**Background**

Hotel porters push luggage trolleys along the same corridors all day. We are an integrator and fit every robot to one hotel, with its own map and charging stations. We need a mobile robot that drives under a luggage trolley and takes it along. We also need the matching trolley, which porters still push by hand.

**Goals**

- Carry 100 kg of luggage on a flat deck of at least 750 x 750 mm, no higher than 500 mm while it is loaded.
- Travel at 1.1 m/s or more, and climb 1:20 with full load. Empty, keep its drive at the foot of a 1:12 ramp.
- Turn round with its trolley in a corridor 1.5 m wide, and pass doorways of 1,150 mm.
- Run for ten hours on a charge.
- Stop from full speed within 1 m when a person appears, with the load still seated.
- Let a porter steer, slow and park the trolley.
- Let our fitters reach battery and fuses with hand tools, with the robot on the floor.

**Constraints**

- Volume: 60 robots a year, each with one trolley.
- Cost: at most 16,000 euros to make, robot and trolley together.
- Mass: at most 120 kg for robot and empty trolley, of which the trolley may weigh 35 kg.
- Our navigation places the robot to within 8 mm under a trolley.
- Our charging station has two sprung contacts, 52 mm apart and 88 mm above the floor. It charges 24 V batteries at 15 A.
- Use is indoors, on stone and short carpet, among guests.
- Personnel detection and emergency stops follow ISO 3691-4.

**Design reasoning**

**What the brief asks in newtons**

I size at the limits: 120 kg of robot and trolley plus 100 kg of luggage, 220 kg in all.

- Climbing 1:20 takes 220 x 9.81 / 20 = 108 N. Rolling on carpet at 2% takes 43 N, and starting at 0.3 m/s2 takes 66 N. Together that is 217 N.
- The lift raises 100 kg of luggage, 35 kg of trolley and about 13 kg of its own moving parts: 148 x 9.81 = 1,450 N.

**Carrying the trolley, not towing it**

1. **The robot lifts the trolley clear of the floor.** A hand trolley needs two fixed wheels, or it wanders when pushed. They stand 415 mm behind the robot's middle, so a towed trolley would drag them sideways in every turn on the spot. Half of 135 kg at a friction of 0.6 gives 397 N, or 165 N m about the middle. The drives give 76 N m rated and 153 N m peak. Lifted by 35 mm, the wheels don't matter.

2. **The trolley straddles a body 600 mm wide.** Its front castors swivel 422 mm from the middle, and their locking pedals sweep 81 mm. That leaves 41 mm beside the body and makes the trolley 1,006 mm wide at worst.

3. **Two coned pins find the trolley.** Each pin is 32 mm in diameter with a 13 mm tip, and enters a 33 mm opening, so it catches 10 mm of error. One opening is a slot, which takes up the scatter in pin distance. Lowered, the pins pass 15 mm under the standing trolley.

4. **Six acetal pads carry the weight.** Four lie under the cross tubes and support them up to 268 mm behind the middle. A case 200 mm thick at the deck's rear edge has its middle at 328 mm, so two more pads reach back to 382 mm.

**Keeping two driven wheels on an uneven floor**

5. **Each drive wheel sits on a sprung rocker.** Wheels fixed to a rigid chassis with four castors would hang in the air at the foot of a 1:12 ramp. With castor contacts 280 mm ahead and 330 mm behind, the gap is 280 x 330 / 610 / 12 = 13 mm. The rocker lets the wheel sink 17 mm below the castors' line.

6. **The rear castor shares the rocker.** Moving forwards, it touches the floor 70 mm behind the pivot, with the drive wheel 260 mm ahead. The tyre therefore gains 70 / 260 = 27% of the castor's load. The spring adds 135 x 340 / 260 = 177 N. The front castors are fixed to the chassis, so that a stop doesn't pitch it.

7. **Gear motors of 24 V and 200 W drive 160 mm wheels through 20:1.** The need is 217 / 2 x 0.08 = 8.7 N m a wheel, against 11.5 rated. At 150 rpm the robot does 1.26 m/s. Two 6005 bearings in the 40 mm aluminium arm carry the wheel, so the gearbox shaft transmits only torque.

**Raising 1,450 N from a low body**

8. **Four 16 x 5 ball screws lift a lid by 70 mm.** A scissor with 500 mm arms, folded to 115 mm, would need 4.2 times the load as thrust. Its arms would also sweep the electronics' space.

9. **One motor turns all four screws through one toothed belt.** Four motors would need four drivers and a way to keep them level, which costs more. The force is 0.6 N m x 2.5 x 0.85 x 2 pi / 0.005 m = 1,600 N. Trapezoidal screws at about 40% efficiency would give 750 N. Ball screws run back, so the motor has a 2 N m brake; the load asks 1,450 x 0.005 / (2 pi x 2.5) = 0.46 N m.

10. **Two 20 mm stainless posts take side loads.** Polyurethane rings and steel washers on the posts end the travel.

**Seeing people from under a trolley**

11. **Two safety scanners look out of slots 38 mm high.** The front one sees 135 degrees to each side, the rear one 86. An ultrasonic sensor on each flank watches the wedge between. The lowered lid covers these, so the robot then turns only at docking speed.

12. **A person in the field brings a braked stop at 1.25 m/s2**, or 1.26² / 2.5 = 0.63 m. A stop button drops two contactors and the spring brakes, which give 0.64 x 20 x 2 / 0.08 = 320 N.

**A trolley that also works by hand**

13. **The frame is 25 x 2 steel tube, welded.** A bail at the handle pulls two wires that press shoes onto the rear tyres. It is no dead-man brake, so a parked trolley relies on its two locking castors. Let go on a ramp, it would roll away: springs must press the shoes on and the bail lift them off, with a hand force still to be worked out.

**Power and moving leads**

14. **The battery is 25.6 V and 40 Ah, on a drawer with a blind-mating plug.** Gear motor leads have slack loops for the rockers. The lid's leads hang in one short loop between saddles, clear of belt and screws.

**Making 60 a year**

The cost aim and 60 sets a year rule out moulds and press tools.

- Chassis, sensor and limit brackets: mild steel, laser-cut and folded; the chassis is welded.
- Deck, waist and lid: 5052 aluminium, laser-cut, with rings rolled at the corners. The lid's six sleeve seats are faced in one set-up after welding, so that the sleeves stand square.
- Skirts: 304 stainless, laser-cut, rolled and brushed.
- Arms, beams and forks: 6061; arms and forks are milled, beams sawn from flat bar. Beam and fork take one dowel in a round hole and one in a slot, so that separately drilled pieces fit.
- Guide posts, pins, sleeves and housings: turned.
- Trolley: tube sawn, bent and notched, then welded in a jig. Its front rail is 5052 aluminium, laser-cut and folded.
- Bought: gear motors, screws, belt, bearings, castors, battery, drivers, scanners and controllers.

**Putting it together**

1. Weld and coat the chassis; fit the front castors.
2. Build each rocker aside, slide it in from its side and screw its fork from above.
3. Fit the power electronics to the floor.
4. Build the lift on the deck, set its nuts to one height, then tighten the belt. One belt tooth is 5 / 40 = 0.125 mm.
5. Lower the deck, screw it down and fit the logic.
6. Slide in the battery, then the front and rear skirts.
7. Fit waist, scanners and lid.
8. Weld the trolley; add castors, brakes, deck, front rail and handle.

For service, the front skirt comes off and two screws free the battery. The main fuse and the fuse block lie behind the rear skirt; the small outlet fuses are on the control board, under the lid.

**Check against the brief**

- Payload 100 kg: drive and lift have the force, the lift 3,200 N at its 20 A peak against 1,450; the structure is to be load-tested.
- Deck: size met, 865 x 856 mm, of which the front rail takes 115 mm of length and leaves 750; 430 mm high when standing and 465 mm when lifted, against 500. Two screw heads stand 4 mm proud at the rear of the 750 mm square, and must be countersunk.
- Speed: met, 1.26 m/s against 1.1.
- 1:20 ramp: torque met, 11.5 N m rated against 8.7. Grip is to be tested on stone and carpet, above all backwards, where the castor adds little to the tyres and I estimate 240 N of thrust.
- 1:12 foot: met, 17 mm of travel against 13.
- Turning: met in size, a circle of about 1.33 m at the handle's corners, in 1.5 m; whether the protective fields allow it with walls so near is to be tested.
- Doorway: met in size, 1,006 mm of 1,150; the protective fields are to be tested here too.
- Ten hours: at an estimated average of 95 W, 1,024 Wh last 10.8 h to an empty battery. Missed in normal use, since the robot goes to charge at 25%, after 8.1 h. It needs 60 Ah in all, for 25.6 x 60 x 0.75 / 95 = 12.1 h. Driving laden without a pause takes about 90 W of logic and 43 x 1.26 = 54 W at the tyres, which leaves at most 8 h, before losses in motors and converter, so the buyer must tell the hours driven. The bay can't grow that much between gear motors, castors and front skirt, so the rest must go into a second pack under the lid, at the price of more mass; its room there is still to be checked.
- Stop within 1 m: 0.63 m plus reaction, for which 0.29 s are left, to be tested. Down 1:20 the tyres must hold up to 220 x 1.25 + 108 = 383 N; their grip for that is to be worked out. A heavy load at the deck's front edge can lift the rear castors in an emergency stop, so heavy cases belong at the handle. Porters will forget that, so a rail 60 mm high keeps cases off the front 865 - 750 = 115 mm, all that the deck has to spare. A case 200 mm thick against the rail has its middle at 222 mm, 58 mm behind the front castors' contacts; at the bare edge it would be at 337 mm, 57 mm ahead of them. Whether 115 mm is enough to keep the rear castors down is still to be worked out, with the weighed masses.
- Load seated: only weight and pins hold the trolley; to be tested.
- Porter's handling: to be tested. Brake: missed, since a trolley that is let go on a ramp rolls away; it is to be tested once springs press its shoes on.
- Service on the floor: met, apart from the fuse inside the bought battery, for which I must find a pack with outside access; the second pack must come out with the lid off.
- Mass: to be weighed, both together and the trolley alone.
- Docking: capture met, 10 mm against 8; whether the laden trolley slides home is to be tested.
- Charging contacts: met, pads 52 mm apart at 88 mm, fused at 20 A for the 15 A. Whether the station suits the battery's final 29.2 V is to be asked.
- ISO 3691-4: to be assessed, but missed in one point. The scanners look out over 200 mm above the floor and pass over the standard's lying test body, 200 mm thick. Their plane must drop below that, which takes room from deck, skirts and the front of the battery bay; how much is to be worked out together with the second pack. The stop buttons sit under the trolley's ends, 120 and 135 mm above the floor; unless that proves within reach, they need a higher place.
- Cost: not costed; a priced parts list must come before release. One lift motor and the absence of dedicated tooling serve it.

I have yet to draw four changes into the model that follows: the brake that springs press on, the second pack, the lower scanners and the countersunk deck screws. All four hold up its release, and so do the open sums for the front rail and for the tyres' grip in a stop.

design.py (build123d, millimetres) builds the pieces and their assembly, and ends with product, the parts list, where each made piece names the folder of its shop programs. Its other words: bodies: what moves as one, the first standing still; joins: how the copies of a body hold; joints: a tree, each at 0 in the pose drawn; stops: copies that meet at the end of a range; couples: gears, screws, belts and cables; rolls: how it runs on the floor; springs: their two ends; cables: drawn only; order: each copy with the way it comes from, and how far; show: about six seconds of the product at work; along: threaded on before the wire is fixed; carries: the load of its use; yearly: how many are made in a year; spec: the ratings, loads, sizes and flows of such a product; drives: what moves each axis; tools: tool points with their payload; tolerances: datums, sizes and fits that matter, by piece. Part 1 of 5:

FILE: design.py
"""Under-ride lifting robot with its luggage trolley. X forward, Y left, Z up; drawn with the trolley lifted."""

import math
from collections import namedtuple

from build123d import *


SIDES = (1, -1)  # left, right
LOW = (Align.CENTER, Align.CENTER, Align.MIN)
HIGH = (Align.CENTER, Align.CENTER, Align.MAX)
CLEAR = {3: 3.4, 4: 4.5, 5: 5.5, 6: 6.6, 8: 9, 10: 11}  # clearance holes
PITCH = {3: 0.5, 4: 0.7, 5: 0.8, 6: 1, 8: 1.25, 10: 1.5, 12: 1.75}
SUNK, SUNK_UNDER = 2.24, 0.1  # head of a countersunk screw over its thread, ISO 10642; how far it seats under the face
SEAM = 0.2  # weld gap of a rolled ring
CLINCH_HOLE, CLINCH_BODY = {4: 5.4, 5: 6.4}, {4: 7.9, 5: 8.7}  # self-clinching nuts

# A turned piece: where it starts on its axis, then (diameter, up to z) outside and inside, grooves (diameter, from, to), and its edge break
Turned = namedtuple("Turned", "start outside inside grooves edge", defaults=((), (), 0.5))
# A bought unit in a box: its middle in plan, its sizes, and the holes in its ears
Unit = namedtuple("Unit", "x y length width height holes")


def mirrored(x, y):
    return [(x, y), (x, -y), (-x, y), (-x, -y)]


def both(x, y):
    return [(x, y), (x, -y)]


def circle_of(d, count, first=45, x=0, y=0):
    return [(x + d / 2 * math.cos(math.radians(first + 360 * k / count)), y + d / 2 * math.sin(math.radians(first + 360 * k / count))) for k in range(count)]


# ---- Body
LENGTH, WIDTH, CORNER = 780, 600, 100
SKIRT_Z, SKIRT_T = 35, 1.5
DECK_TOP, DECK_T = 200, 6
DECK_Z = DECK_TOP - DECK_T
PANEL_Z = 120  # height of the stop button and the camera
STOP_Y = 100
CAMERA_WINDOW = (98, 27)
LAMP_AT, LAMP_D = (-105, 150), 12
ISOLATOR_AT, FAN_AT, CHARGE_Z = (-25, 150), (47, 149), 88  # on the rear face
REAR_STOP_Z, RESET_AT, RELEASE_AT = 135, (-170, 150), (-170, 115)  # second stop button, reset button and brake release
ANTENNA_AT, ANTENNA_D = (170, 150), 16  # on the rear face, out of the lid's way
FAN_S, FAN_T, FAN_FLANGE, FAN_BOLTS, FILTER_T = 80, 25, 4, mirrored(35.75, 35.75), 3
VENT_D, VENT_PITCH = 8, 11
CHARGE_BLOCK, CHARGE_BOSS, CHARGE_PAD = (130, 36, 14), (100, 26, 2), (36, 18, 3)
CHARGE_SCREW_Y, CHARGE_PAD_Y, PAD_SCREW_Y, CHARGE_CORNER = 57, 26, 9, 4
PAD_SLEEVE_D, PAD_SLEEVE_HOLE = 7, 7.2  # brass sleeves carry the clamp of each charging stud, so that none goes through the plastic
PAD_WASHER_T, PAD_NUT_H, LUG_SHEET, LUG_L = 1, 3.2, 0.8, 19
SKIRT_SEAM_X, SKIRT_GAP = -278, 0.4  # by the rear corners: front and rear skirt each slide off for service
SKIRT_TONGUE, SKIRT_TONGUE_X, SKIRT_TONGUE_Z = (36, 100), -272, 132  # behind the seam
SKIRT_TAB = (30, 40, 22)  # wide, foot, leg: the skirts hang under the deck, and are screwed from above in the scanner slots
SKIRT_TAB_X, SKIRT_TAB_Y, SKIRT_TAB_HOLE, SKIRT_TAB_BEND = 170, (75, 165), 30, 2  # y: in front, behind
TAB_PLAY_D = 5  # lets a cover be set true on its M4 screws
PANEL_HOLE = 22.3  # for a 22 mm operator, IEC 60947-5-1
STOP_CUP = Turned(-31, [(70, 0), (76, 2)], [(PANEL_HOLE, -28), (64, 2)], [(67, -4.15, -SKIRT_T)])
STOP_FLAT = 33.8  # holds the cup when the button is twisted free

# ---- Waist and scanner slots
WAIST_IN, WAIST_T, WAIST_TOP = 15, 2, 335
WAIST_L, WAIST_W, WAIST_R = LENGTH - 2 * WAIST_IN, WIDTH - 2 * WAIST_IN, CORNER - WAIST_IN
SLOT_X, SLOT_H = 22, 38
SLOT_NOSE = (295, 30)  # the slot wall's flat behind the scanner
SLOT_EAR, SLOT_BEND = 32, 3
REAR_SLOT_TURN = 45  # degrees round each corner; the rear scanner guards the way back and the trolley's swinging posts, and finds trolley and charger
EAR_RIVET_X, EAR_RIVET_Z, RIVET_HOLE = 4, (9, 28), 4.3
WAIST_TAB = (70, 24, 36)
WAIST_TAB_X, WAIST_TAB_HOLE, TAB_ALONG = -200, 15, 39
TAB_RIVETS = [(s * y, z) for y, z in ((28, 27), (15, 12)) for s in SIDES]
BEZEL_T = 0.8  # the lid's edge sweeps the waist, so nothing stands further out of it
SOCKET_AT, SOCKET_D, SOCKET_L, SOCKET_DEPTH = (-57, 226), 32, 28, 13
FLANK_AT, FLANK_D, FLANK_L = (-260, 298), 18, 32  # each side's ultrasonic sensor looks under the trolley's gusset, into the wedge between the scanners' fields

# ---- Chassis
BASE_T, BASE_IN = 3, 2
BASE_TOP = SKIRT_Z + BASE_T
TROUGH = (18, 38, 9)  # folded into the base plate, 6 under the gear motors at their lowest: half widths of floor and rim, depth
BASE_WINDOWS = [(168, 194, 104, 160), (-153, 231, 90, 86)]  # let dirt out of the wheel wells: middle, sizes
WALL_Y, WALL_T, WALL_L, WALL_FLANGE = 92, 2, 760, 28  # the walls run from skirt to skirt, and part the electrics' bay from the wheel wells
WALL_WINDOW, WALL_SLIT = (100, 100), (60, 12)  # for the gear motor; for the lead of lamp or antenna
WALL_NOTCH = [(341, 80), (341, 107), (312, 107), (312, 176)]  # for a stop button; its step carries the castor bracket
WALL_SCREW_X, WALL_SCREW_Y = (-300, -175, -40, 40, 175, 300), 110
CASTOR_X, CASTOR_Y, CASTOR_H, CASTOR_HOLE = 310, 185, 100, 144
FRONT_CASTORS = both(CASTOR_X, CASTOR_Y)  # fast on the chassis, so that a stop doesn't pitch it
BRACKET_T, BRACKET_W, BRACKET_Y = 4, 60, 268
CASTOR_POST = Turned(0, [(30, DECK_Z - CASTOR_H - BRACKET_T)])
STEM_HOLE, STEM_DEPTH, POST_DEPTH = 12.5, 24, 16

# ---- Drive module, along z from the arm's inner face outward
# Arm and beam make a rocker, with the drive wheel ahead of its pivot and a rear castor behind, and a spring on its nose. Springs and rockers' weight put 460 N on
# the two wheels, and the load adds 27 % of what the trailing castors carry. A wheel can sink 17 below the castors' line, where the foot of a 1:12 ramp asks 13
WHEEL_D, WHEEL_W, WHEEL_Z, TYRE_BOND = 160, 45, 43, 0.1
AXLE_Z, ARM_Y = WHEEL_D / 2, 200
ARM_T, ARM_HEAD, ARM_FILLET = 40, 64, 9
NOSE_X, NOSE_H, NOSE_END = 80, 20, 98
SHANK_H, SHANK_END, SHANK_HOLE_X, SHANK_HOLE = 2 * (CASTOR_H - AXLE_Z), -220, (-74, -106, -138), 24
REAR_CASTOR_X, CASTOR_ROOM, CASTOR_SWAY = -300, 76, 6  # the base plate keeps so far from the swivel, and more ahead of it, where the rocker sways the wheel
BEAM_X, BEAM_T, BEAM_BOLT_X, BEAM_DOWEL_X, BEAM_DOWEL = (REAR_CASTOR_X - 18, -152), 30, (-174, -198), (-160, -212), (6, 16)
BEAM_SLOT = (BEAM_DOWEL[0] + 2, BEAM_DOWEL[0] + 0.05)  # the front dowel places the beam; the rear one, in this slot, only sets its direction
PIVOT_X, PIVOT_Z = -260, CASTOR_H + BEAM_T / 2
ARM_SWING, ARM_CHAMFER = 3.3, 0.4
SEAT_D, SEAT_Z, LIP_D = 47, 37, 41  # H7 for two 6005 bearings, which the gearbox's pilot shuts in
PILOT_D, PILOT_H, GEARBOX_PCD, GEARBOX_DEPTH = 50, 3, 70, 14  # flange of a size 60 planetary gearbox
BUSH_SEAT, BUSH_GRIP = 14, 0.08
WHEEL_BEARING = (25, 47, 12)
RING_L, SHAFT_FLANGE, WEB = 5, (41, 50), 10
BEARING_RING = Turned(0, [(SEAT_D - 0.2, RING_L)], [(LIP_D, RING_L)], edge=0.3)
SHAFT_SPACER = Turned(0, [(30, RING_L)], [(25.1, RING_L)], edge=0.3)
WHEEL_SHAFT = Turned(4.5, [(25.01, SEAT_Z), (30, SHAFT_FLANGE[0]), (66, SHAFT_FLANGE[1]), (29.97, 56)], [(14, SEAT_Z), (20, 56)], [(23.9, 6.7, 8)])  # bearing seat k5
KEY_W, KEY_TO = 5, 9.3  # DIN 6885 keyway of a 14 mm shaft
WHEEL_HUB = Turned(WHEEL_Z, [(130, WHEEL_Z + WHEEL_W)], [(116, SHAFT_FLANGE[1]), (30, SHAFT_FLANGE[1] + WEB), (116, WHEEL_Z + WHEEL_W)], edge=1)
WHEEL_BOLTS = circle_of(50, 6, 0)
GEARBOX_BOLTS = circle_of(GEARBOX_PCD, 4)
GEAR_D, GEARBOX_L, STATOR_L, BRAKE_L, ENCODER_L, GEAR_RATIO = 60, 68, 75, 29, 20, 20
FORK_L, FORK_GAP, FORK_CHEEK, FORK_FLOOR, FORK_H, FORK_FILLET = 40, 42.4, 8, 14, 88, 9
FORK_W = FORK_GAP + 2 * FORK_CHEEK
FORK_BOLTS, FORK_DOWELS, FORK_DOWEL_D, DOWEL_L, DOWEL_DEPTH = mirrored(12, 9), both(0, 22), 6, 12, 10  # the dowels set the wheel's direction
FORK_SLOT = BEAM_SLOT  # both dowels are pressed into the shelf; the fork takes one in a reamed hole and the other in this slot
FORK_SHELF, SHELF_BOLTS = (64, 104, 5), both(0, 42)  # the fork hangs from it; welded from below onto two ribs, and screwed to the deck, which takes the wheel's thrust
FORK_Z = DECK_Z - FORK_SHELF[2]
FORK_RIB_T, RIB_ARM_Z = 3, 175
FORK_RIB_X = [*(PIVOT_X + s * (FORK_L / 2 + 3) for s in SIDES), -NOSE_X]  # two lead the shelf's load into the wall; the third props the deck at the rear lift screw
# A rib stands on the base plate and reaches over the rocker. From the wall: its foot, its knee (out, up), its arm's root and tip, and its holes (out, up, across)
Rib = namedtuple("Rib", "foot knee root tip holes")
FORK_RIB, SPRING_RIB = Rib(30, (46, 70), 104, 156, [(38, 114, 46), (21, 58, 22)]), Rib(104, (50, 60), 104, 144, [(40, 112, 48), (32, 32, 36)])
PIVOT_PIN = Turned(-4, [(11.97, FORK_W), (16, FORK_W + 3)], (), [(11.5, -1.15, -0.05)])
BUFFER_D, BUFFER_H = 20, 12  # one under the nose and one on it, inside the spring
DRIVE_SPRING = dict(wire=3, outer=30, active_coils=14, free_length=126, fitted_length=81)  # 3 N/mm: 135 N, and 76 to 194 over the travel
SPRING_Z = AXLE_Z + NOSE_H / 2
SPRING_TOP = SPRING_Z + DRIVE_SPRING["fitted_length"]
SPRING_SEAT, SEAT_BORE, SEAT_TONGUE = Turned(-49, [(21, 0), (34, RIB_ARM_Z - SPRING_TOP)], edge=1), (16, 42), (15.4, 8)  # its spigot guides the spring and meets the upper buffer
ARM_MID = ARM_Y + ARM_T / 2
REAR_CASTORS, PIVOTS, NOSES = (both(x, ARM_MID) for x in (REAR_CASTOR_X, PIVOT_X, NOSE_X))
WHEEL_NOTCH, ARM_NOTCH = (88, ARM_Y + WHEEL_Z - 5), (58, ARM_Y - 20)  # half length, inner edge

# ---- Lift
STROKE, LIFT_OFF = 70, 35  # lowered, the pins pass 15 under the standing trolley
SCREW_SPOTS, GUIDE_Y = mirrored(110, 145), 215
SCREW_D, SCREW_LEAD, SCREW_TOP, JOURNAL_D, JOURNAL_END = 16, 5, 352, 12, 173
SCREW_BEARING = (12, 28, 8)
HOUSING_FLANGE, SPACER_L, LOCK_NUT_D, LOCK_NUT_H = 5, 6, 21, 7.6
SCREW_HOUSING = Turned(-15, [(39.9, 0), (60, HOUSING_FLANGE)], [(24, HOUSING_FLANGE - 2 * SCREW_BEARING[2]), (SCREW_BEARING[1], HOUSING_FLANGE)])
HOUSING_HOLE, HOUSING_BOLTS, CAP_T = 40.2, circle_of(50, 4), 2
SCREW_SPACER = Turned(0, [(16, SPACER_L)], [(JOURNAL_D + 0.1, SPACER_L)], edge=0.3)
PULLEY_Z, PULLEY_HUB, PULLEY_FLANGE, PULLEY_FACE = DECK_TOP + HOUSING_FLANGE + SPACER_L, 8, 1.5, 17
PULLEY_L = 2 * PULLEY_FLANGE + PULLEY_FACE
BELT_PITCH, BELT_W, BELT_LAND, BELT_BACK, BELT_TEETH = 5, 15, 0.57, 1.17, 270  # HTD 5M
BELT_Z = PULLEY_Z + PULLEY_FLANGE + (PULLEY_FACE - BELT_W) / 2
SCREW_TEETH, MOTOR_TEETH, MOTOR_HUB = 40, 16, 17
IDLERS, IDLER_D, IDLER_Z, IDLER_W = both(-167, 40), 32, 12, 18  # on the belt's back: they keep seven teeth of the motor's pulley in mesh
MOTOR_S, MOTOR_L, MOTOR_P, MOTOR_PILOT, MOTOR_SLIDE = 57, 130, 47.14, 38.1, 8  # NEMA 23
MOTOR_SHAFT, MOTOR_FLAT = 30, 3.5
NUT_Z, NUT_BOLTS = 319, circle_of(38, 4)  # flange of a 16 x 5 ball nut, DIN 69051
LID_TOP, LID_T, LID_IN, BAND_T = 430, 5, 2, 2
LID_Z = LID_TOP - LID_T
LID_SEAT, LID_SEAT_PLAY = 1, 0.5  # six seats, faced in one set-up after welding, square and place the sleeves
SLEEVE_TOP, SLEEVE_DOWEL_D = LID_Z + LID_SEAT, 5  # a dowel clocks each sleeve under its two screw holes
NUT_SLEEVE = Turned(0, [(50, SLEEVE_TOP - NUT_Z)], [(28.05, 34), (25, SLEEVE_TOP - NUT_Z)])
GUIDE_Z, GUIDE_BOLTS, SLEEVE_DEPTH = 300, circle_of(43, 4), 13
GUIDE_BUSH, PIVOT_BUSH = (20, 23, 16.5, 30, 1.5), (12, BUSH_SEAT, 12, 20, 1)  # bore, outside, length, flange, its thickness
GUIDE_SEAT = 40
GUIDE_SLEEVE = Turned(0, [(54, SLEEVE_TOP - GUIDE_Z)], [(GUIDE_BUSH[1], GUIDE_SEAT), (32, SLEEVE_TOP - GUIDE_Z)])
GUIDE_STOP_Z = GUIDE_Z + GUIDE_SEAT + GUIDE_BUSH[4]
LIFT_BUFFER = (19.5, 32, 5)  # stretched onto each post, down to its collar: bore, outside, high
GUIDE_COLLAR_Z = GUIDE_Z - STROKE - GUIDE_BUSH[4] - LIFT_BUFFER[2]
GUIDE_POST = Turned(-5, [(15.97, 0), (32, GUIDE_COLLAR_Z - DECK_TOP), (19.95, GUIDE_STOP_Z - DECK_TOP)])
GUIDE_HOLE, GUIDE_DEPTH = 16, 22  # reamed for the post's spigot
WASHER_T = 4
STOP_WASHER = Turned(0, [(28, WASHER_T)], [(8.5, WASHER_T)])
STRIP_Z, STRIP_H, STRIP_W = 316, 12, 7
BAND_Z = STRIP_Z + STRIP_H / 2
RIB_H, RIB_Y, RIB_END = 36, 105, 12
PIN_X, PIN_CONE, PIN_HOLE = 205, (9.5, 18), 8.5  # cones of 28 degrees take up 10 mm of docking error
LOCATING_PIN = Turned(0, [(32, 23)], [(8, 23)])
PAD, PAD_Y, PAD_BOLTS = (50, 100, 3), 232, [(18, 36), (-18, -36)]  # slick, so that the cones can draw the laden trolley home
TAIL_PAD_X, TAIL_Y = -357, 165  # two more at the lid's rear edge carry the trolley's tail tubes, under the luggage
CART_SENSOR_X, CART_SENSOR_Z = 60, LID_TOP + 1
LIMIT_X, LIMIT_BRACKET, LIMIT_SLOT, LIMIT_EARLY = -42, (36, 26, 112), 8, 2  # each sensor is set in its slot to trip 2 before the hard stop
LIMIT_Z = (GUIDE_Z - STROKE - DECK_TOP + LIMIT_EARLY, GUIDE_Z - DECK_TOP - LIMIT_EARLY)
LIMIT_BOLTS, LIMIT_AT = both(LIMIT_X - 17, 9), Pos(0, GUIDE_Y) * Rot(0, 0, -30)

# ---- Electrics
EAR_T, BRACKET_SHEET, BRACKET_BEND = 3, 3, 4
WHEEL_DRIVER = Unit(-125, 0, 100, 130, 30, mirrored(38, 72))
BATTERY_PLUG = Unit(58, -57, 32, 30, 44, both(0, 24))
FUSE, FUSE_BLOCK = Unit(-359, -40, 26, 64, 26, both(0, 39)), Unit(-359, 50, 40, 44, 22, both(0, 31))  # behind the rear skirt
BRAKE_RELAY, CHARGE_DIODES = (Unit(-290, s * 28, 40, 36, 22, [(29, 0), (-29, 0)]) for s in SIDES)
PRECHARGE, BRAKING = (Unit(-298, s * 76, 44, 20, 20, [(31, 0), (-31, 0)]) for s in SIDES)
CONTACTORS = [Unit(-218, s * 64, 44, 44, 60, [(30, 0), (-30, 0)]) for s in SIDES]
SPEAKER = Unit(-165, 150, 52, 52, 22, [(33, 0), (-33, 0)])
COMPUTER = Unit(10, 0, 130, 110, 52, mirrored(50, 62))
SAFETY = Unit(-246, -185, 90, 100, 50, [(54, 0), (-54, 0)])
SHORTING_RELAY = Unit(-182, 160, 36, 50, 36, [(27, 0), (-27, 0)])
LIFT_DRIVER, CONVERTER = (Unit(-140, s * 222, 86, 54, 25, [(50, 0), (-50, 0)]) for s in SIDES)
BASE_UNITS = [WHEEL_DRIVER, BATTERY_PLUG, FUSE, FUSE_BLOCK, BRAKE_RELAY, CHARGE_DIODES, PRECHARGE, BRAKING, *CONTACTORS, SPEAKER]
DECK_UNITS = [COMPUTER, SAFETY, LIFT_DRIVER, CONVERTER, SHORTING_RELAY]
BATTERY_X, BATTERY, PLUG_NOSE = 195, (230, 180, 135), (10, 24, 20, 60)  # the plug's nose: how far it goes in, wide, high, its height
STRAP_T, STRAP_W, STRAP_FOOT, STRAP_HOLE = 2, 44, 22, 129
FOAM, FOAM_FITTED = (200, 40, 3), 2
# With the front skirt off and two screws out, the battery slides forward off its plug and out between the walls
TRAY_T, TRAY_REAR, TRAY_FRONT, TRAY_LIP, TRAY_GRIP = 3, -140, 154, 44, (90, 20, 26)  # grip: wide, high, its height
STRAP_BOLTS, TRAY_BOLTS = mirrored(STRAP_HOLE, 11), both(134, 65)
BATTERY_Z = BASE_TOP + TRAY_T
SCANNER_X, SCANNER_S, SCANNER_Z, SCANNER_H = 333, 60, 292, 86  # each hangs head down into its slot
SCANNER_BOLTS, SENSOR_BOLTS = both(-10, 20), both(-60, 16)  # from its axis
SENSOR_BRACKET_W, SENSOR_BRACKET_X = 54, (-70, -43, 10)  # heel, leg, tip
CAMERA, CAMERA_BOLT_Y = (90, 25, 25), 22.5  # two M3, 45 apart
CAMERA_X = LENGTH / 2 - SKIRT_T - 0.5 - CAMERA[2]
CAMERA_BRACKET = (66, 40, 16)  # wide, room for the camera, foot
BOARD_AT, BOARD_SIZE, BOARD_T, BOARD_LIFT = (-265, 185), (90, 130), 1.6, 10
BOARD_HOLES = mirrored(40, 60)
BOARD_PLUGS = {"supply": (-24, -55), "fan": (-8, -55), "speaker": (8, -55), "lamp": (24, -55), "safety": (37, -44), "computer": (37, -27), "drivers": (37, -10),
               "serial": (37, 17), "strip": (37, 44), "cart front": (20, 56), "cart rear": (0, 56), "dock": (-37, 34)}
GROMMETS, GROMMET_HOLE = both(-275, 64) + both(-222, 64) + both(-108, 45) + [(112, -35)], 40
SADDLE, SADDLE_T = (16, 26, 8.5), 1.2
BELT_SADDLES, BAY_SADDLES = both(-118, 98) + both(-192, 98) + [(142, 28)], both(170, 55) + both(300, 55)  # they keep cables under the belt, and over the battery
LID_RUN_X, LID_RUN_Y, STRIP_LEAD_X, RIB_ARCH = -230, 55, -170, (24, 9)  # the lid's leads run under its plate, through an arch in the rib, to the side of the lift drive
LID_SADDLES = [(10, LID_RUN_Y, 0), (-110, LID_RUN_Y, 0), (-195, LID_RUN_Y, 0), (LID_RUN_X, 155, 90), (LID_RUN_X, 185, 90), (STRIP_LEAD_X, 155, 90), (STRIP_LEAD_X, 255, 90)]  # place, turn
WAIST_SADDLE_Z = 292
WALL_SADDLE_X, WALL_SADDLE_Z = 25, 148  # two keep the battery's leads over the rising gear motors

# ---- Trolley, at its lifted height
TUBE_D, TUBE_T, NOTCH_EAR = 25, 2, 9
POST_X, POST_Y, FRONT_X, FRAME_BEND = -415, 422, 425, 50
FRAME_Z = LID_TOP + PAD[2] + TUBE_D / 2
FRAME_LOW, FRAME_TOP = FRAME_Z - TUBE_D / 2, FRAME_Z + TUBE_D / 2
CART_CASTOR_H, CASTOR_PLATE, CASTOR_BOLTS = 120, (62, 76, 6), mirrored(21, 27)
CASTOR_PLATE_Z = LIFT_OFF + CART_CASTOR_H
POST_Z, POST_TOP = CASTOR_PLATE_Z + CASTOR_PLATE[2], 466
RAIL_Z, RAIL_END, SWIVEL_X = POST_Z + TUBE_D / 2, 422, 345
STRUT_X, STRUT_KNEE, STRUT_RISE, STRUT_END = 45, 336, 20, 322
CROSS_X, CROSS_EAR, CROSS_R = 260, 6, 4
TAIL_X = (POST_X + CROSS_EAR, -CROSS_X - TUBE_D / 2)  # two tail tubes join rear tube and cross tube
GUSSET_T, GUSSET_Z, GUSSET_TIP = 2, 350, 262
PERFORATION, PERFORATION_AT, PERFORATION_PITCH, PERFORATION_D = (11, 5), (-280, 391.5), (17.5, 16.5), 10
PLATE_T, CART_DECK_T = 3, 4
CART_DECK_Z = FRAME_TOP + PLATE_T
CART_TOP = CART_DECK_Z + CART_DECK_T
CART_REAR, CART_FRONT, CART_HALF, CART_CORNER, CART_CLIP = -428, 437, 428, 55, 44
FRONT_PLATE_SCREWS, REAR_PLATE_SCREWS = [(168, 383), (290, 315), (352, 387)], [(-232, 372), (-357, 296), (-385, 365)]  # the last of each is bright, on a large washer
DECK_WASHER = (5.3, 15, 1.2)
FRONT_RAIL, FRONT_RAIL_BOLTS = (720, 60, 44, 16), both(28, 90) + both(28, 265)  # wide, high, foot, lip; the bolts miss the corner plates
FRONT_RAIL_X = CART_REAR + 750  # it keeps heavy cases off the front edge, and leaves 750 of deck behind it
CART_DECK_SUNK = [p for x, y in FRONT_PLATE_SCREWS[:2] + REAR_PLATE_SCREWS[:2] for p in both(x, y)]
CART_DECK_RAISED = both(*FRONT_PLATE_SCREWS[2]) + both(*REAR_PLATE_SCREWS[2])
FRONT_PLATE = [(150, 431), (434, 431), (434, 290), (278, 290), (150, 365)]
REAR_PLATE = [(-130, 431), (-388, 431), (-424, 385), (-424, 272), (-345, 272), (-130, 390)]
BEARER_L = 570
SOCKET_PLATE, SOCKET_WAIST, SOCKET_HOLE, SOCKET_SLOT = (90, 5), (36, 120, 165), 33, 35  # waist: wide, taper from and to x
HANDLE_KNEE, HANDLE_TOP, HANDLE_LEAN, HANDLE_BEND = 928, 1130, 27, 60
SPIGOT, SPIGOT_HOLE = Turned(-55, [(20.6, 55)], edge=1), 42
REAR_WHEEL_D, FRONT_WHEEL_D = 100, 80


def handle_x(z):
    return POST_X - (z - HANDLE_KNEE) * math.tan(math.radians(HANDLE_LEAN))


BAIL_D, BAIL_Y, BAIL_BEND, BAIL_PIVOT_Z, BAIL_HOLE = 12, 398, 14, 1064, 5.2
BAIL_PIVOT_X = handle_x(BAIL_PIVOT_Z)
BAIL_TAIL, BAIL_ELBOW, BAIL_BAR, BAIL_WIRE = (-9, 6), (30, -20), (38, HANDLE_TOP - BAIL_PIVOT_Z), (10, -6.7)  # from its pivot
BAIL_STOP, BAIL_STOP_D, BAIL_STOP_Y, BAIL_STOP_L = (9.6, -18.8), 10, 394, 20  # a pin in each tube of the handle, on which the bail rests
EYE_D, EYE_T, EYE_HOLE = 9, 2, 4.2  # each wire's eye turns on a screw in the bail
LEVER_X, LEVER_T, LEVER_W, LEVER_BEND, LEVER_ARM, LEVER_DROP, SHOE_H, SHOE_W = -373, 4, 36, 8, 58, 64, 18, 60
LEVER_Y = POST_Y - TUBE_D / 2 - 4  # its outer edge
LEVER_WIRE, WIRE_HOLE, PIN_SEAT = (-44, 15), 3.2, 10.2
BRAKE_BOSS = Turned(0, [(2 * LEVER_BEND, LEVER_W)], [(10.1, LEVER_W)])
BRAKE_PIN = Turned(-28.5, [(10, -4), (14, -0.2), (9.95, LEVER_W + 4)], (), [(8, LEVER_W + 0.2, LEVER_W + 1.25)])  # through both walls of the rail
TONGUE, TONGUE_Y = (12, 4), 23  # guides the return spring
RETURN_SPRING = dict(wire=1.2, outer=11, active_coils=7, free_length=26, fitted_length=LEVER_X + LEVER_BEND - POST_X - CASTOR_PLATE[0] / 2)
LUG_REACH, LUG_W, LUG_T, LUG_Z, LUG_TURN = 34, 14, 6, (258, 895), 122  # the lower lug holds the sheath behind the rear tube
ADJUSTER_THREAD, ADJUSTER_HEAD, ADJUSTER_OUT = 22, 10, 12  # M6; how far its head stands off the lug
ADJUSTER_Z = (LUG_Z[0] + LUG_T + ADJUSTER_OUT, LUG_Z[1] - ADJUSTER_OUT)
SHEATH_X, SHEATH_Y = POST_X + LUG_REACH * math.cos(math.radians(LUG_TURN)), POST_Y - LUG_REACH * math.sin(math.radians(LUG_TURN))

# ---- The load: middle in plan, sizes, edge radius
Case = namedtuple("Case", "x y thick long high radius")
BIG_CASE, SMALL_CASE, CASE_TRIM = Case(-299, -28, 320, 630, 545, 45), Case(-22, 2, 234, 550, 465, 70), 4
CASE_FLUTES = [(-66, 210), (10, 172), (86, 134)]  # in the small case's lid: place, length
LASHING_W, LASHING_T, LASHING_Z, LASHING_SLOPE = 25, 1.5, 795, 9
HOOK_Y, BUCKLE_Y = 215, -130


# ======== Sketch and feature helpers
def contour(start, steps, edge, way):
    """The outside (way 1) or inside (way -1) line of a turned piece as (r, z), its standing edges broken."""
    radii = [d / 2 for d, _ in steps]
    points = [(radii[0] - way * edge, start), (radii[0], start + edge)]
    for r1, r2, (_, z) in zip(radii, radii[1:], steps):
        c = min(edge, abs(r2 - r1) / 2)
        points += [(r1, z), (r2 - way * c, z), (r2, z + c)] if way * (r2 - r1) > 0 else [(r1, z - c), (r1 - way * c, z), (r2, z)]
    return points + [(radii[-1], steps[-1][1] - edge), (radii[-1] - way * edge, steps[-1][1])]


def half_section(piece):
    outside = contour(piece.start, piece.outside, piece.edge, 1)
    inside = contour(piece.start, piece.inside, piece.edge, -1) if piece.inside else [(0, piece.start), (0, piece.outside[-1][1])]
    with BuildSketch(Plane.XZ) as section:
        Polygon(*outside, *inside[::-1], align=None)
        for d, z0, z1 in piece.grooves:
            with Locations((d / 2, z0)):
                Rectangle(d, z1 - z0, align=Align.MIN, mode=Mode.SUBTRACT)
    return section.sketch


def outline(points, radii, plane=Plane.XY):
    """A polygon with its corners rounded: one radius for all, or one for each."""
    radii = radii if isinstance(radii, (list, tuple)) else [radii] * len(points)
    turn = sum(a[0] * b[1] - a[1] * b[0] for a, b in zip(points, [*points[1:], points[0]]))
    with BuildSketch(plane) as sketch:
        Polygon(*(points if turn > 0 else points[::-1]), align=None)
        for point, radius in zip(points, radii):
            if radius:
                fillet(sketch.vertices().sort_by_distance((*point, 0))[0], radius)
    return sketch.sketch


def folded(points, t, radius, plane):
    """The section of a bent sheet: one face runs through the points, the other lies t to their left; radius is the inner one."""
    ways = [(Vector(b) - Vector(a)).normalized() for a, b in zip(points, points[1:])]
    lefts = [Vector(-w.Y, w.X) for w in ways]
    shifts = [lefts[0], *((a + b) / (1 + a.dot(b)) for a, b in zip(lefts, lefts[1:])), lefts[-1]]
    other = [(p[0] + t * s.X, p[1] + t * s.Y) for p, s in zip(points, shifts)]
    to_left = [a.cross(b).Z > 0 for a, b in zip(ways, ways[1:])]
    own_radii, other_radii = [0, *(radius + t * k for k in to_left), 0], [0, *(radius + t * (not k) for k in to_left), 0]
    return outline([*points, *other[::-1]], own_radii + other_radii[::-1], plane)


def ring(length, width, radius, t, z=0, seam=SEAM):
    """The plan of a rolled band, with its seam in the middle of the rear."""
    with BuildSketch(Plane.XY.offset(z)) as plan:
        RectangleRounded(length, width, radius)
        RectangleRounded(length - 2 * t, width - 2 * t, radius - t, mode=Mode.SUBTRACT)
        if seam:
            with Locations((-length / 2, 0)):
                Rectangle(4 * t, seam, mode=Mode.SUBTRACT)
    return plan.sketch


def discs(points, d, plane=Plane.XY):
    with BuildSketch(plane) as sketch:
        with Locations(*points):
            Circle(d / 2)
    return sketch.sketch


def holes(points, d, depth, plane=Plane.XY):
    """Holes from the plane along its normal."""
    extrude(discs(points, d, plane), amount=depth, dir=plane.z_dir, mode=Mode.SUBTRACT)


def drill_depth(d, depth):
    return depth + 3 * PITCH[d]


def tapped(points, d, depth, plane=Plane.XY):
    """Blind threads from the plane along its normal, with the tap drill's run beyond."""
    holes(points, d, depth, plane)
    holes(points, round(d - PITCH[d], 1), drill_depth(d, depth), plane)


def drilled(points, d, depth, plane=Plane.XY):
    """Blind holes that end in the drill's point."""
    holes(points, d, depth, plane)
    with Locations(*[plane.location * Pos(x, y, depth) for x, y in points]):
        Cone(d / 2, 0, 0.3 * d, align=LOW, mode=Mode.SUBTRACT)


def dowel_holes(points, d, plane=Plane.XY):
    drilled(points, d, DOWEL_DEPTH, plane)


def countersunk(points, d, top):
    holes(points, CLEAR[d], top)
    with Locations(*[(x, y, top) for x, y in points]):
        Cone(0, SUNK * d / 2 + SUNK_UNDER, SUNK * d / 2 + SUNK_UNDER, align=HIGH, mode=Mode.SUBTRACT)


def facing(origin, normal, x=None):
    return Plane(origin, x_dir=x or ((1, 0, 0) if abs(normal[0]) < 0.5 else (0, 1, 0)), z_dir=normal)


def downward(z):
    """Faces down from height z; patterns that are symmetric about x keep their places."""
    return facing((0, 0, z), (0, 0, -1))


def tube_along(points, bend, d=TUBE_D, wall=TUBE_T):
    with BuildPart() as tube:
        with BuildLine() as path:
            FilletPolyline(*points, radius=bend) if len(points) > 2 else Line(*points)
        with BuildSketch(Plane(points[0], z_dir=Vector(points[1]) - Vector(points[0]))):
            Circle(d / 2)
            if wall:
                Circle(d / 2 - wall, mode=Mode.SUBTRACT)
        sweep(path=path.line)
    return tube.part


def unit_holes(units):
    return [(u.x + x, u.y + y) for u in units for x, y in u.holes]


def belt_run(motor_x):
    """The belt's pitch line, anticlockwise: for each pulley its middle, its radius (negative on the belt's back), and the angles at which the belt arrives and leaves."""
    big, small = (n * BELT_PITCH / (2 * math.pi) for n in (SCREW_TEETH, MOTOR_TEETH))
    back = -IDLER_D / 2 - BELT_BACK
    wheels = [(*SCREW_SPOTS[1], big), (*SCREW_SPOTS[0], big), (*SCREW_SPOTS[2], big), (*IDLERS[0], back), (motor_x, 0, small), (*IDLERS[1], back), (*SCREW_SPOTS[3], big)]
    pairs = list(zip(wheels, wheels[1:] + wheels[:1]))
    spans = [math.sqrt(math.dist(a[:2], b[:2]) ** 2 - (a[2] - b[2]) ** 2) for a, b in pairs]
    leaves = [math.atan2(b[1] - a[1], b[0] - a[0]) - math.acos((a[2] - b[2]) / math.dist(a[:2], b[:2])) for a, b in pairs]
    return [(*w, leaves[k - 1], leaves[k - 1] + math.remainder(leaves[k] - leaves[k - 1], math.tau), spans[k]) for k, w in enumerate(wheels)]


def tight_motor_x():
    x = -220
    for _ in range(30):
        x += (sum(r * (b - a) + span for _, _, r, a, b, span in belt_run(x)) - BELT_TEETH * BELT_PITCH) / 2
    return x


def belt_point(s, out):
    """The point that lies s along the belt and so far outside its pitch line."""
    s %= BELT_TEETH * BELT_PITCH
    for x, y, r, a, b, span in BELT_RUN:
        on = min(s, r * (b - a))
        if s <= r * (b - a) + span + 1e-6:
            t = a + on / r
            return x + (r + out) * math.cos(t) - (s - on) * math.sin(t), y + (r + out) * math.sin(t) + (s - on) * math.cos(t)
        s -= r * (b - a) + span


def pulley_turn(spot):
    """The angle at which a pulley's grooves take the belt's teeth."""
    s = 0
    for x, y, r, a, b, span in BELT_RUN:
        if (x, y) == spot:
            return math.degrees((a - s / r) % (BELT_PITCH / r))
        s += r * (b - a) + span


MOTOR_X = tight_motor_x()
BELT_RUN = belt_run(MOTOR_X)
MOTOR_BOLTS = [(MOTOR_X + x, y) for x, y in mirrored(MOTOR_P / 2, MOTOR_P / 2)]

# The slot wall runs from the scanner back to each side of the waist; this is its outer face
WAIST_INNER = WAIST_W / 2 - WAIST_T
SLOT_LINE = [(SLOT_X - SLOT_EAR, -WAIST_INNER), (SLOT_X, -WAIST_INNER), (SLOT_NOSE[0], -SLOT_NOSE[1]), SLOT_NOSE, (SLOT_X, WAIST_INNER), (SLOT_X - SLOT_EAR, WAIST_INNER)]
SLOT_ANGLE = math.degrees(math.atan2(SLOT_NOSE[0] - SLOT_X, WAIST_INNER - SLOT_NOSE[1]))
REAR_CORNER = Vector(WAIST_R - WAIST_L / 2, WAIST_W / 2 - WAIST_R)
REAR_SLOT_WAY = Vector(-1, 0).rotate(Axis.Z, -REAR_SLOT_TURN)
REAR_SLOT_HALF = [tuple(REAR_CORNER + REAR_SLOT_WAY * (WAIST_R - WAIST_T))[:2], (-SLOT_NOSE[0], SLOT_NOSE[1])]
BOTH_ENDS = [Rot(0, 0, 0), Rot(0, 0, 180)]  # front, rear
SCANNERS = [end * Pos(SCANNER_X, 0) for end in BOTH_ENDS]

# A tab's frame: x points out through the sheet that it holds, from that sheet's inner face
SKIRT_TABS = [*(Pos(SKIRT_TAB_X, s * (WIDTH / 2 - SKIRT_T)) * Rot(0, 0, 90 * s) for s in SIDES), *(end * Pos(LENGTH / 2 - SKIRT_T, s * y) for end, y in zip(BOTH_ENDS, SKIRT_TAB_Y) for s in SIDES)]
WELDED_TABS = [Pos(WAIST_TAB_X, s * WAIST_INNER) * Rot(0, 0, 90 * s) for s in SIDES]
RIVETED_TABS = [Pos(SLOT_X, s * WAIST_INNER) * Rot(0, 0, s * SLOT_ANGLE) * Pos(-WAIST_T, -s * TAB_ALONG) for s in SIDES]


def around(spots, pattern):
    return [(x + u, y + v) for x, y in spots for u, v in pattern]


def placed(places, pattern):
    return [tuple((place * Pos(x, y)).position)[:2] for place in places for x, y in pattern]


FORK_SCREWS, SHELF_DOWELS, SHELF_SCREWS = (around(PIVOTS, pattern) for pattern in (FORK_BOLTS, FORK_DOWELS, SHELF_BOLTS))
STRAP_SCREWS, TRAY_SCREWS = (around([(BATTERY_X, 0)], bolts) for bolts in (STRAP_BOLTS, TRAY_BOLTS))
SKIRT_SCREWS = placed(SKIRT_TABS, [(-SKIRT_TAB_HOLE, 0)])
PAD_SCREWS = [(s * CHARGE_PAD_Y + u * PAD_SCREW_Y, 0) for s in SIDES for u in SIDES]
BASE_TAPS = {4: unit_holes(BASE_UNITS) + TRAY_SCREWS}
LIMIT_SCREWS, SENSOR_SCREWS = placed([LIMIT_AT], LIMIT_BOLTS), placed(SCANNERS, SENSOR_BOLTS)
WAIST_SCREWS = placed(WELDED_TABS + RIVETED_TABS, [(-WAIST_TAB_HOLE, 0)])
DECK_TAPS = {4: around(SCREW_SPOTS, HOUSING_BOLTS) + unit_holes(DECK_UNITS) + LIMIT_SCREWS + SENSOR_SCREWS + WAIST_SCREWS, 3: around([BOARD_AT], BOARD_HOLES)}
WALL_SCREWS = [(x, s * WALL_SCREW_Y) for s in SIDES for x in WALL_SCREW_X]
DECK_SUNK = {5: WALL_SCREWS + SHELF_SCREWS}
LID_SEATS = [(SCREW_SPOTS, NUT_SLEEVE.outside[0][0] + LID_SEAT_PLAY), (both(0, GUIDE_Y), GUIDE_SLEEVE.outside[0][0] + LID_SEAT_PLAY)]
LID_SCREWS, LID_DOWELS = (around(SCREW_SPOTS, NUT_BOLTS[part]) + around(both(0, GUIDE_Y), GUIDE_BOLTS[part]) for part in (slice(0, 4, 2), slice(1, 2)))
PAD_SPOTS = mirrored(CROSS_X, PAD_Y) + both(TAIL_PAD_X, TAIL_Y)
LID_PAD_SCREWS = around(PAD_SPOTS, PAD_BOLTS)
CASTOR_SCREWS = around(both(SWIVEL_X, POST_Y) + both(POST_X, POST_Y), CASTOR_BOLTS)
FRONT_RAIL_SCREWS = around([(FRONT_RAIL_X, 0)], FRONT_RAIL_BOLTS)
CART_SENSORS = [(CART_SENSOR_X, 0), (-CART_SENSOR_X, 0)]
PINS = [(PIN_X, 0), (-PIN_X, 0)]


# ======== Chassis
def make_base_plate():
    floor, rim, deep = TROUGH
    section = [(-LENGTH / 2, 0), (-rim, 0), (-floor, -deep), (floor, -deep), (rim, 0), (LENGTH / 2, 0)]
    with BuildPart() as plate:
        extrude(folded(section, BASE_T, BASE_T + 1, Plane.XZ), amount=WIDTH / 2, both=True)
        with BuildSketch():
            RectangleRounded(LENGTH - 2 * BASE_IN, WIDTH - 2 * BASE_IN, CORNER - BASE_IN)
            for s in SIDES:  # room for wheel and arm
                (a, ya), (b, yb) = WHEEL_NOTCH, ARM_NOTCH
                add(outline([(x, s * y) for x, y in [(a, WIDTH), (a, ya), (b, ya), (b, yb), (-b, yb), (-b, ya), (-a, ya), (-a, WIDTH)]], 5), mode=Mode.SUBTRACT)
                with Locations((REAR_CASTOR_X + CASTOR_ROOM + CASTOR_SWAY - WIDTH / 2, s * (ARM_MID - CASTOR_ROOM + WIDTH / 2))):  # and for the castor on the rocker
                    RectangleRounded(WIDTH, WIDTH, CASTOR_ROOM - 10, mode=Mode.SUBTRACT)
                for x, y, length, width in BASE_WINDOWS:
                    with Locations((x, s * y)):
                        RectangleRounded(length, width, 20, mode=Mode.SUBTRACT)
            with Locations(*FRONT_CASTORS):
                Circle(CASTOR_HOLE / 2, mode=Mode.SUBTRACT)
        extrude(amount=2 * deep, both=True, mode=Mode.INTERSECT)
        holes([(SPEAKER.x, SPEAKER.y), *circle_of(26, 6, 0, SPEAKER.x, SPEAKER.y)], VENT_D, BASE_T)
        holes(BASE_TAPS[4], 4, BASE_T)
    return plate.part


def make_chassis_wall():
    high, notch = DECK_Z - BASE_TOP, [(x, z - BASE_TOP) for x, z in WALL_NOTCH]
    with BuildPart() as wall:
        extrude(folded([(WALL_T, 0), (WALL_T, high - WALL_T), (WALL_FLANGE, high - WALL_T)], WALL_T, WALL_T + 1, Plane.YZ), amount=WALL_L / 2, both=True)
        with BuildSketch(Plane.XZ):
            RectangleRounded(WALL_WINDOW[0], 2 * WALL_WINDOW[1], 15)
            add(outline([(WALL_L, notch[0][1]), *notch, (WALL_L, notch[-1][1])], [0, 8, 1, 3, 8, 0]))
            with Locations((-WALL_L / 2, LAMP_AT[1] - BASE_TOP)):
                SlotOverall(2 * WALL_SLIT[0], WALL_SLIT[1])
        extrude(amount=WALL_T, both=True, mode=Mode.SUBTRACT)
        holes([(x, WALL_SCREW_Y - WALL_Y) for x in WALL_SCREW_X], CLINCH_HOLE[5], WALL_T, Plane.XY.offset(high - WALL_T))
    return wall.part


def chassis_rib(rib):
    top, arm, flange, clip = DECK_Z - BASE_TOP, RIB_ARM_Z - BASE_TOP, DECK_Z - BASE_TOP - WALL_T, 6
    points = [(0, 0), (rib.foot, 0), (rib.foot, clip), rib.knee, (rib.root, arm), (rib.tip, arm), (rib.tip, top), (WALL_FLANGE, top), (WALL_FLANGE, flange), (clip, flange), (0, flange - clip)]
    with BuildPart() as plate:
        extrude(outline(points, [0, 0, 3, 20, 6, 0, 0, 0, 0, 0, 0]), amount=FORK_RIB_T / 2, both=True)
        for out, up, across in rib.holes:
            holes([(out, up)], across, FORK_RIB_T, Plane.XY.offset(-FORK_RIB_T / 2))
    return plate.part


def make_fork_rib():
    with BuildPart() as rib:
        add(chassis_rib(FORK_RIB))
        with Locations((ARM_MID - WALL_Y - WALL_T, FORK_Z - BASE_TOP)):  # the shelf lies in this step
            Box(FORK_SHELF[1] + 4, FORK_SHELF[2], FORK_RIB_T, align=(Align.CENTER, Align.MIN, Align.CENTER), mode=Mode.SUBTRACT)
    return rib.part


def make_spring_rib():
    with BuildPart() as rib:
        add(chassis_rib(SPRING_RIB))
        with Locations((ARM_MID - WALL_Y - WALL_T, RIB_ARM_Z - BASE_TOP)):  # places the spring seat for welding
            Box(*SEAT_TONGUE, FORK_RIB_T, align=(Align.CENTER, Align.MAX, Align.CENTER))
    return rib.part


def make_spring_seat():
    (bore, depth), top = SEAT_BORE, SPRING_SEAT.outside[-1][1]
    with BuildPart() as seat:
        revolve(half_section(SPRING_SEAT), Axis.Z)
        drilled([(0, 0)], bore, depth, downward(top))
    return seat.part


def make_fork_shelf():
    thick = FORK_SHELF[2]
    with BuildPart() as shelf:
        with BuildSketch():
            RectangleRounded(*FORK_SHELF[:2], 3)
        extrude(amount=thick)
        countersunk(FORK_BOLTS, 6, thick)
        holes(FORK_DOWELS, FORK_DOWEL_D, thick)
        holes(SHELF_BOLTS, 5, thick)  # M5
    return shelf.part


def make_castor_bracket():
    leg = BRACKET_Y - BRACKET_T - CASTOR_Y
    with BuildPart() as bracket:
        extrude(folded([(WALL_Y + WALL_T - CASTOR_Y, 0), (leg, 0), (leg, BASE_TOP - CASTOR_H)], BRACKET_T, BRACKET_T + 1, Plane.YZ), amount=BRACKET_W / 2, both=True)
        holes([(0, 0)], STEM_HOLE, BRACKET_T)
    return bracket.part


def make_castor_post():
    with BuildPart() as post:
        revolve(half_section(CASTOR_POST), Axis.Z)
        tapped([(0, 0)], 12, STEM_DEPTH)
        tapped([(0, 0)], 8, POST_DEPTH, downward(CASTOR_POST.outside[-1][1]))
    return post.part

def make_deck():
    inset = SKIRT_T + 0.5
    with BuildPart() as deck:
        with BuildSketch():
            RectangleRounded(LENGTH - 2 * inset, WIDTH - 2 * inset, CORNER - inset)
            with Locations((MOTOR_X, 0)):  # the motor slides to tighten the belt
                SlotCenterToCenter(MOTOR_SLIDE, MOTOR_PILOT + 0.4, mode=Mode.SUBTRACT)
            with Locations(*MOTOR_BOLTS):
                SlotCenterToCenter(MOTOR_SLIDE, CLEAR[5], mode=Mode.SUBTRACT)
        extrude(amount=DECK_T)
        holes(SCREW_SPOTS, HOUSING_HOLE, DECK_T)
        holes(GROMMETS, GROMMET_HOLE, DECK_T)
        holes(both(0, GUIDE_Y), GUIDE_HOLE, DECK_T)
        holes(FRONT_CASTORS, CLEAR[8], DECK_T)
        holes(SKIRT_SCREWS, TAB_PLAY_D, DECK_T)
        holes(IDLERS, 8.2, DECK_T)
        for d, points in DECK_TAPS.items():
            holes(points, d, DECK_T)
        countersunk(DECK_SUNK[5], 5, DECK_T)
    return deck.part


# ======== Covers
def skirt_plan(end):
    """Of the front (1) or the rear (-1) skirt."""
    with BuildSketch(Plane.XY.offset(SKIRT_Z)) as plan:
        add(ring(LENGTH, WIDTH, CORNER, SKIRT_T, seam=0))
        with Locations((SKIRT_SEAM_X + end * (SKIRT_GAP - LENGTH) / 2, 0)):
            Rectangle(LENGTH, LENGTH, mode=Mode.SUBTRACT)
    return plan.sketch


def cup_opening(y, z, plane):
    cup = STOP_CUP.outside[0][0] + 0.4
    with BuildSketch(plane) as opening:
        with Locations((y, z)):
            Circle(cup / 2)
        with Locations((y, z + STOP_FLAT + 0.2)):
            Rectangle(cup, cup, align=(Align.CENTER, Align.MIN), mode=Mode.SUBTRACT)
    return opening.sketch


def make_front_skirt():
    front = Plane.YZ.offset(LENGTH / 2 - SKIRT_T)
    with BuildPart() as skirt:
        extrude(skirt_plan(1), amount=DECK_TOP - SKIRT_Z)
        with BuildSketch(front):
            with Locations((0, PANEL_Z)):
                RectangleRounded(*CAMERA_WINDOW, 10)
        extrude(amount=SKIRT_T, mode=Mode.SUBTRACT)
        extrude(cup_opening(STOP_Y, PANEL_Z, front), amount=SKIRT_T, dir=front.z_dir, mode=Mode.SUBTRACT)
        holes([LAMP_AT], LAMP_D + 0.3, SKIRT_T, front)
    return skirt.part


def make_rear_skirt():
    rear = Plane.YZ.offset(-LENGTH / 2)
    with BuildPart() as skirt:
        extrude(skirt_plan(-1), amount=DECK_TOP - SKIRT_Z)
        with BuildSketch(rear):  # charging pads and fan grille
            with Locations((0, CHARGE_Z)):
                RectangleRounded(CHARGE_BOSS[0] + 0.6, CHARGE_BOSS[1] + 0.6, CHARGE_CORNER)
            for k in (1, 2, 3):
                with Locations(*circle_of(2 * k * VENT_PITCH, 6 * k, 0, *FAN_AT)):
                    Circle(VENT_D / 2)
        extrude(amount=SKIRT_T, mode=Mode.SUBTRACT)
        extrude(cup_opening(-STOP_Y, REAR_STOP_Z, rear), amount=SKIRT_T, dir=rear.z_dir, mode=Mode.SUBTRACT)
        holes([ISOLATOR_AT, RESET_AT, RELEASE_AT], PANEL_HOLE, SKIRT_T, rear)
        holes([ANTENNA_AT], ANTENNA_D + 0.4, SKIRT_T, rear)
        holes(around([FAN_AT], FAN_BOLTS) + [(s * CHARGE_SCREW_Y, CHARGE_Z) for s in SIDES], CLEAR[4], SKIRT_T, rear)
    return skirt.part


def make_skirt_tab():
    wide, foot, leg = SKIRT_TAB
    with BuildPart() as tab:
        extrude(folded([(-foot, 0), (0, 0), (0, leg)], SKIRT_T, SKIRT_TAB_BEND, Plane.XZ), amount=wide / 2, both=True)
        holes([(-SKIRT_TAB_HOLE, 0)], CLINCH_HOLE[4], SKIRT_T)
    return tab.part


def make_skirt_tongue():
    with BuildPart() as tongue:
        with BuildSketch():
            RectangleRounded(*SKIRT_TONGUE, 8)
        extrude(amount=SKIRT_T)
    return tongue.part


def make_stop_cup():
    with BuildPart() as cup:
        revolve(half_section(STOP_CUP), Axis.Z)
        with Locations((0, STOP_FLAT, 0)):
            Box(STOP_FLAT, STOP_FLAT, -STOP_CUP.start, align=(Align.CENTER, Align.MIN, Align.MAX), mode=Mode.SUBTRACT)
    return cup.part


def make_charge_block():
    (length, width, thick), (boss_l, boss_w, boss_h) = CHARGE_BLOCK, CHARGE_BOSS
    with BuildPart() as block:
        with BuildSketch():
            RectangleRounded(length, width, CHARGE_CORNER)
        extrude(amount=-thick)
        with BuildSketch():
            RectangleRounded(boss_l, boss_w, CHARGE_CORNER)
        extrude(amount=boss_h)
        holes(PAD_SCREWS, PAD_SLEEVE_HOLE, thick + boss_h, Plane.XY.offset(-thick))
        holes([(s * CHARGE_SCREW_Y, 0) for s in SIDES], 4, thick, Plane.XY.offset(-thick))
    return block.part


def make_charge_pad():
    length, width, thick = CHARGE_PAD
    with BuildPart() as pad:
        with BuildSketch():
            RectangleRounded(length, width, 3)
        extrude(amount=thick)
        countersunk([(s * PAD_SCREW_Y, 0) for s in SIDES], 4, thick)
    return pad.part


def make_waist():
    edge = REAR_CORNER + REAR_SLOT_WAY * 2 * WAIST_R
    rear_slot = [(edge.X, edge.Y), *both(REAR_CORNER.X, REAR_CORNER.Y), (edge.X, -edge.Y)]
    with BuildPart() as waist:
        extrude(ring(WAIST_L, WAIST_W, WAIST_R, WAIST_T), amount=WAIST_TOP - DECK_TOP)
        with Locations((SLOT_X, 0, 0)):  # the scanner looks out here
            Box(LENGTH, WIDTH, SLOT_H, align=(Align.MIN, Align.CENTER, Align.MIN), mode=Mode.SUBTRACT)
        extrude(outline(rear_slot, 0), amount=SLOT_H, mode=Mode.SUBTRACT)  # and the rear one here
        holes([(EAR_RIVET_X, z) for z in EAR_RIVET_Z], RIVET_HOLE, WIDTH, Plane.XZ.offset(-WIDTH / 2))
        holes([(SOCKET_AT[0], SOCKET_AT[1] - DECK_TOP)], SOCKET_D + 0.4, WAIST_T, Plane.XZ.offset(WAIST_INNER))
        holes([(FLANK_AT[0], FLANK_AT[1] - DECK_TOP)], FLANK_D + 0.4, WIDTH, Plane.XZ.offset(-WIDTH / 2))
    return waist.part


def scanner_opening(x):
    with BuildSketch() as opening:
        with Locations((x, 0)):
            RectangleRounded(SCANNER_S + 2, SCANNER_S + 2, 6)
    return opening.sketch


def make_slot_ceiling():
    nose = (SLOT_NOSE[0] - 3, SLOT_NOSE[1] - 2)  # it laps over the slot wall
    front, inner = WAIST_L / 2 - WAIST_T, WAIST_R - WAIST_T
    points = [(SLOT_X, -WAIST_INNER), (front, -WAIST_INNER), (front, WAIST_INNER), (SLOT_X, WAIST_INNER), (SLOT_X, WAIST_INNER - 5), nose, (nose[0], -nose[1]), (SLOT_X, 5 - WAIST_INNER)]
    with BuildPart() as ceiling:
        extrude(outline(points, [0, inner, inner, 0, 0, 4, 4, 0]), amount=WAIST_T)
        extrude(scanner_opening(SCANNER_X), amount=WAIST_T, mode=Mode.SUBTRACT)
    return ceiling.part


def make_rear_slot_ceiling():
    mouth, nose = (Vector(x + 3, y) for x, y in REAR_SLOT_HALF)  # it laps over the wall
    half = [(-LENGTH, WIDTH), tuple(2 * mouth - nose)[:2], tuple(nose)[:2]]
    with BuildPart() as ceiling:
        with BuildSketch():
            RectangleRounded(WAIST_L - 2 * WAIST_T, WAIST_W - 2 * WAIST_T, WAIST_R - WAIST_T)
            add(outline(half + [(x, -y) for x, y in half[::-1]], 0), mode=Mode.INTERSECT)
        extrude(amount=WAIST_T)
        extrude(scanner_opening(-SCANNER_X), amount=WAIST_T, mode=Mode.SUBTRACT)
    return ceiling.part


def make_rear_slot_wall():
    with BuildPart() as wall:
        extrude(folded(REAR_SLOT_HALF + [(x, -y) for x, y in REAR_SLOT_HALF[::-1]], WAIST_T, SLOT_BEND, Plane.XY), amount=SLOT_H)
    return wall.part


def make_slot_wall():
    with BuildPart() as wall:
        extrude(folded(SLOT_LINE, WAIST_T, SLOT_BEND, Plane.XY), amount=SLOT_H)
        holes([(EAR_RIVET_X, z) for z in EAR_RIVET_Z], RIVET_HOLE, WIDTH, Plane.XZ.offset(-WIDTH / 2))
        for tab in RIVETED_TABS:
            holes(TAB_RIVETS, RIVET_HOLE, WAIST_T, Plane(tab * Plane.YZ.location))
    return wall.part


def make_waist_tab():
    wide, foot, leg = WAIST_TAB
    with BuildPart() as tab:
        extrude(folded([(-foot, 0), (0, 0), (0, leg)], WAIST_T, SLOT_BEND, Plane.XZ), amount=wide / 2, both=True)
        holes([(-WAIST_TAB_HOLE, 0)], TAB_PLAY_D, WAIST_T)
        holes(TAB_RIVETS, RIVET_HOLE, WAIST_T, Plane.YZ.offset(-WAIST_T))
    return tab.part


# ======== Drive module
def arm_outline():
    head, nose, shank = ARM_HEAD / 2, NOSE_H / 2, SHANK_H / 2
    upper = [(SHANK_END, shank), (-head - 22, shank), (-head - 2, head), (head + 2, head), (head + 16, nose), (NOSE_END, nose)]
    radii = [3, 20, ARM_FILLET, 5, ARM_FILLET, 3]
    return outline(upper + [(x, -y) for x, y in upper[::-1]], radii + radii[::-1])
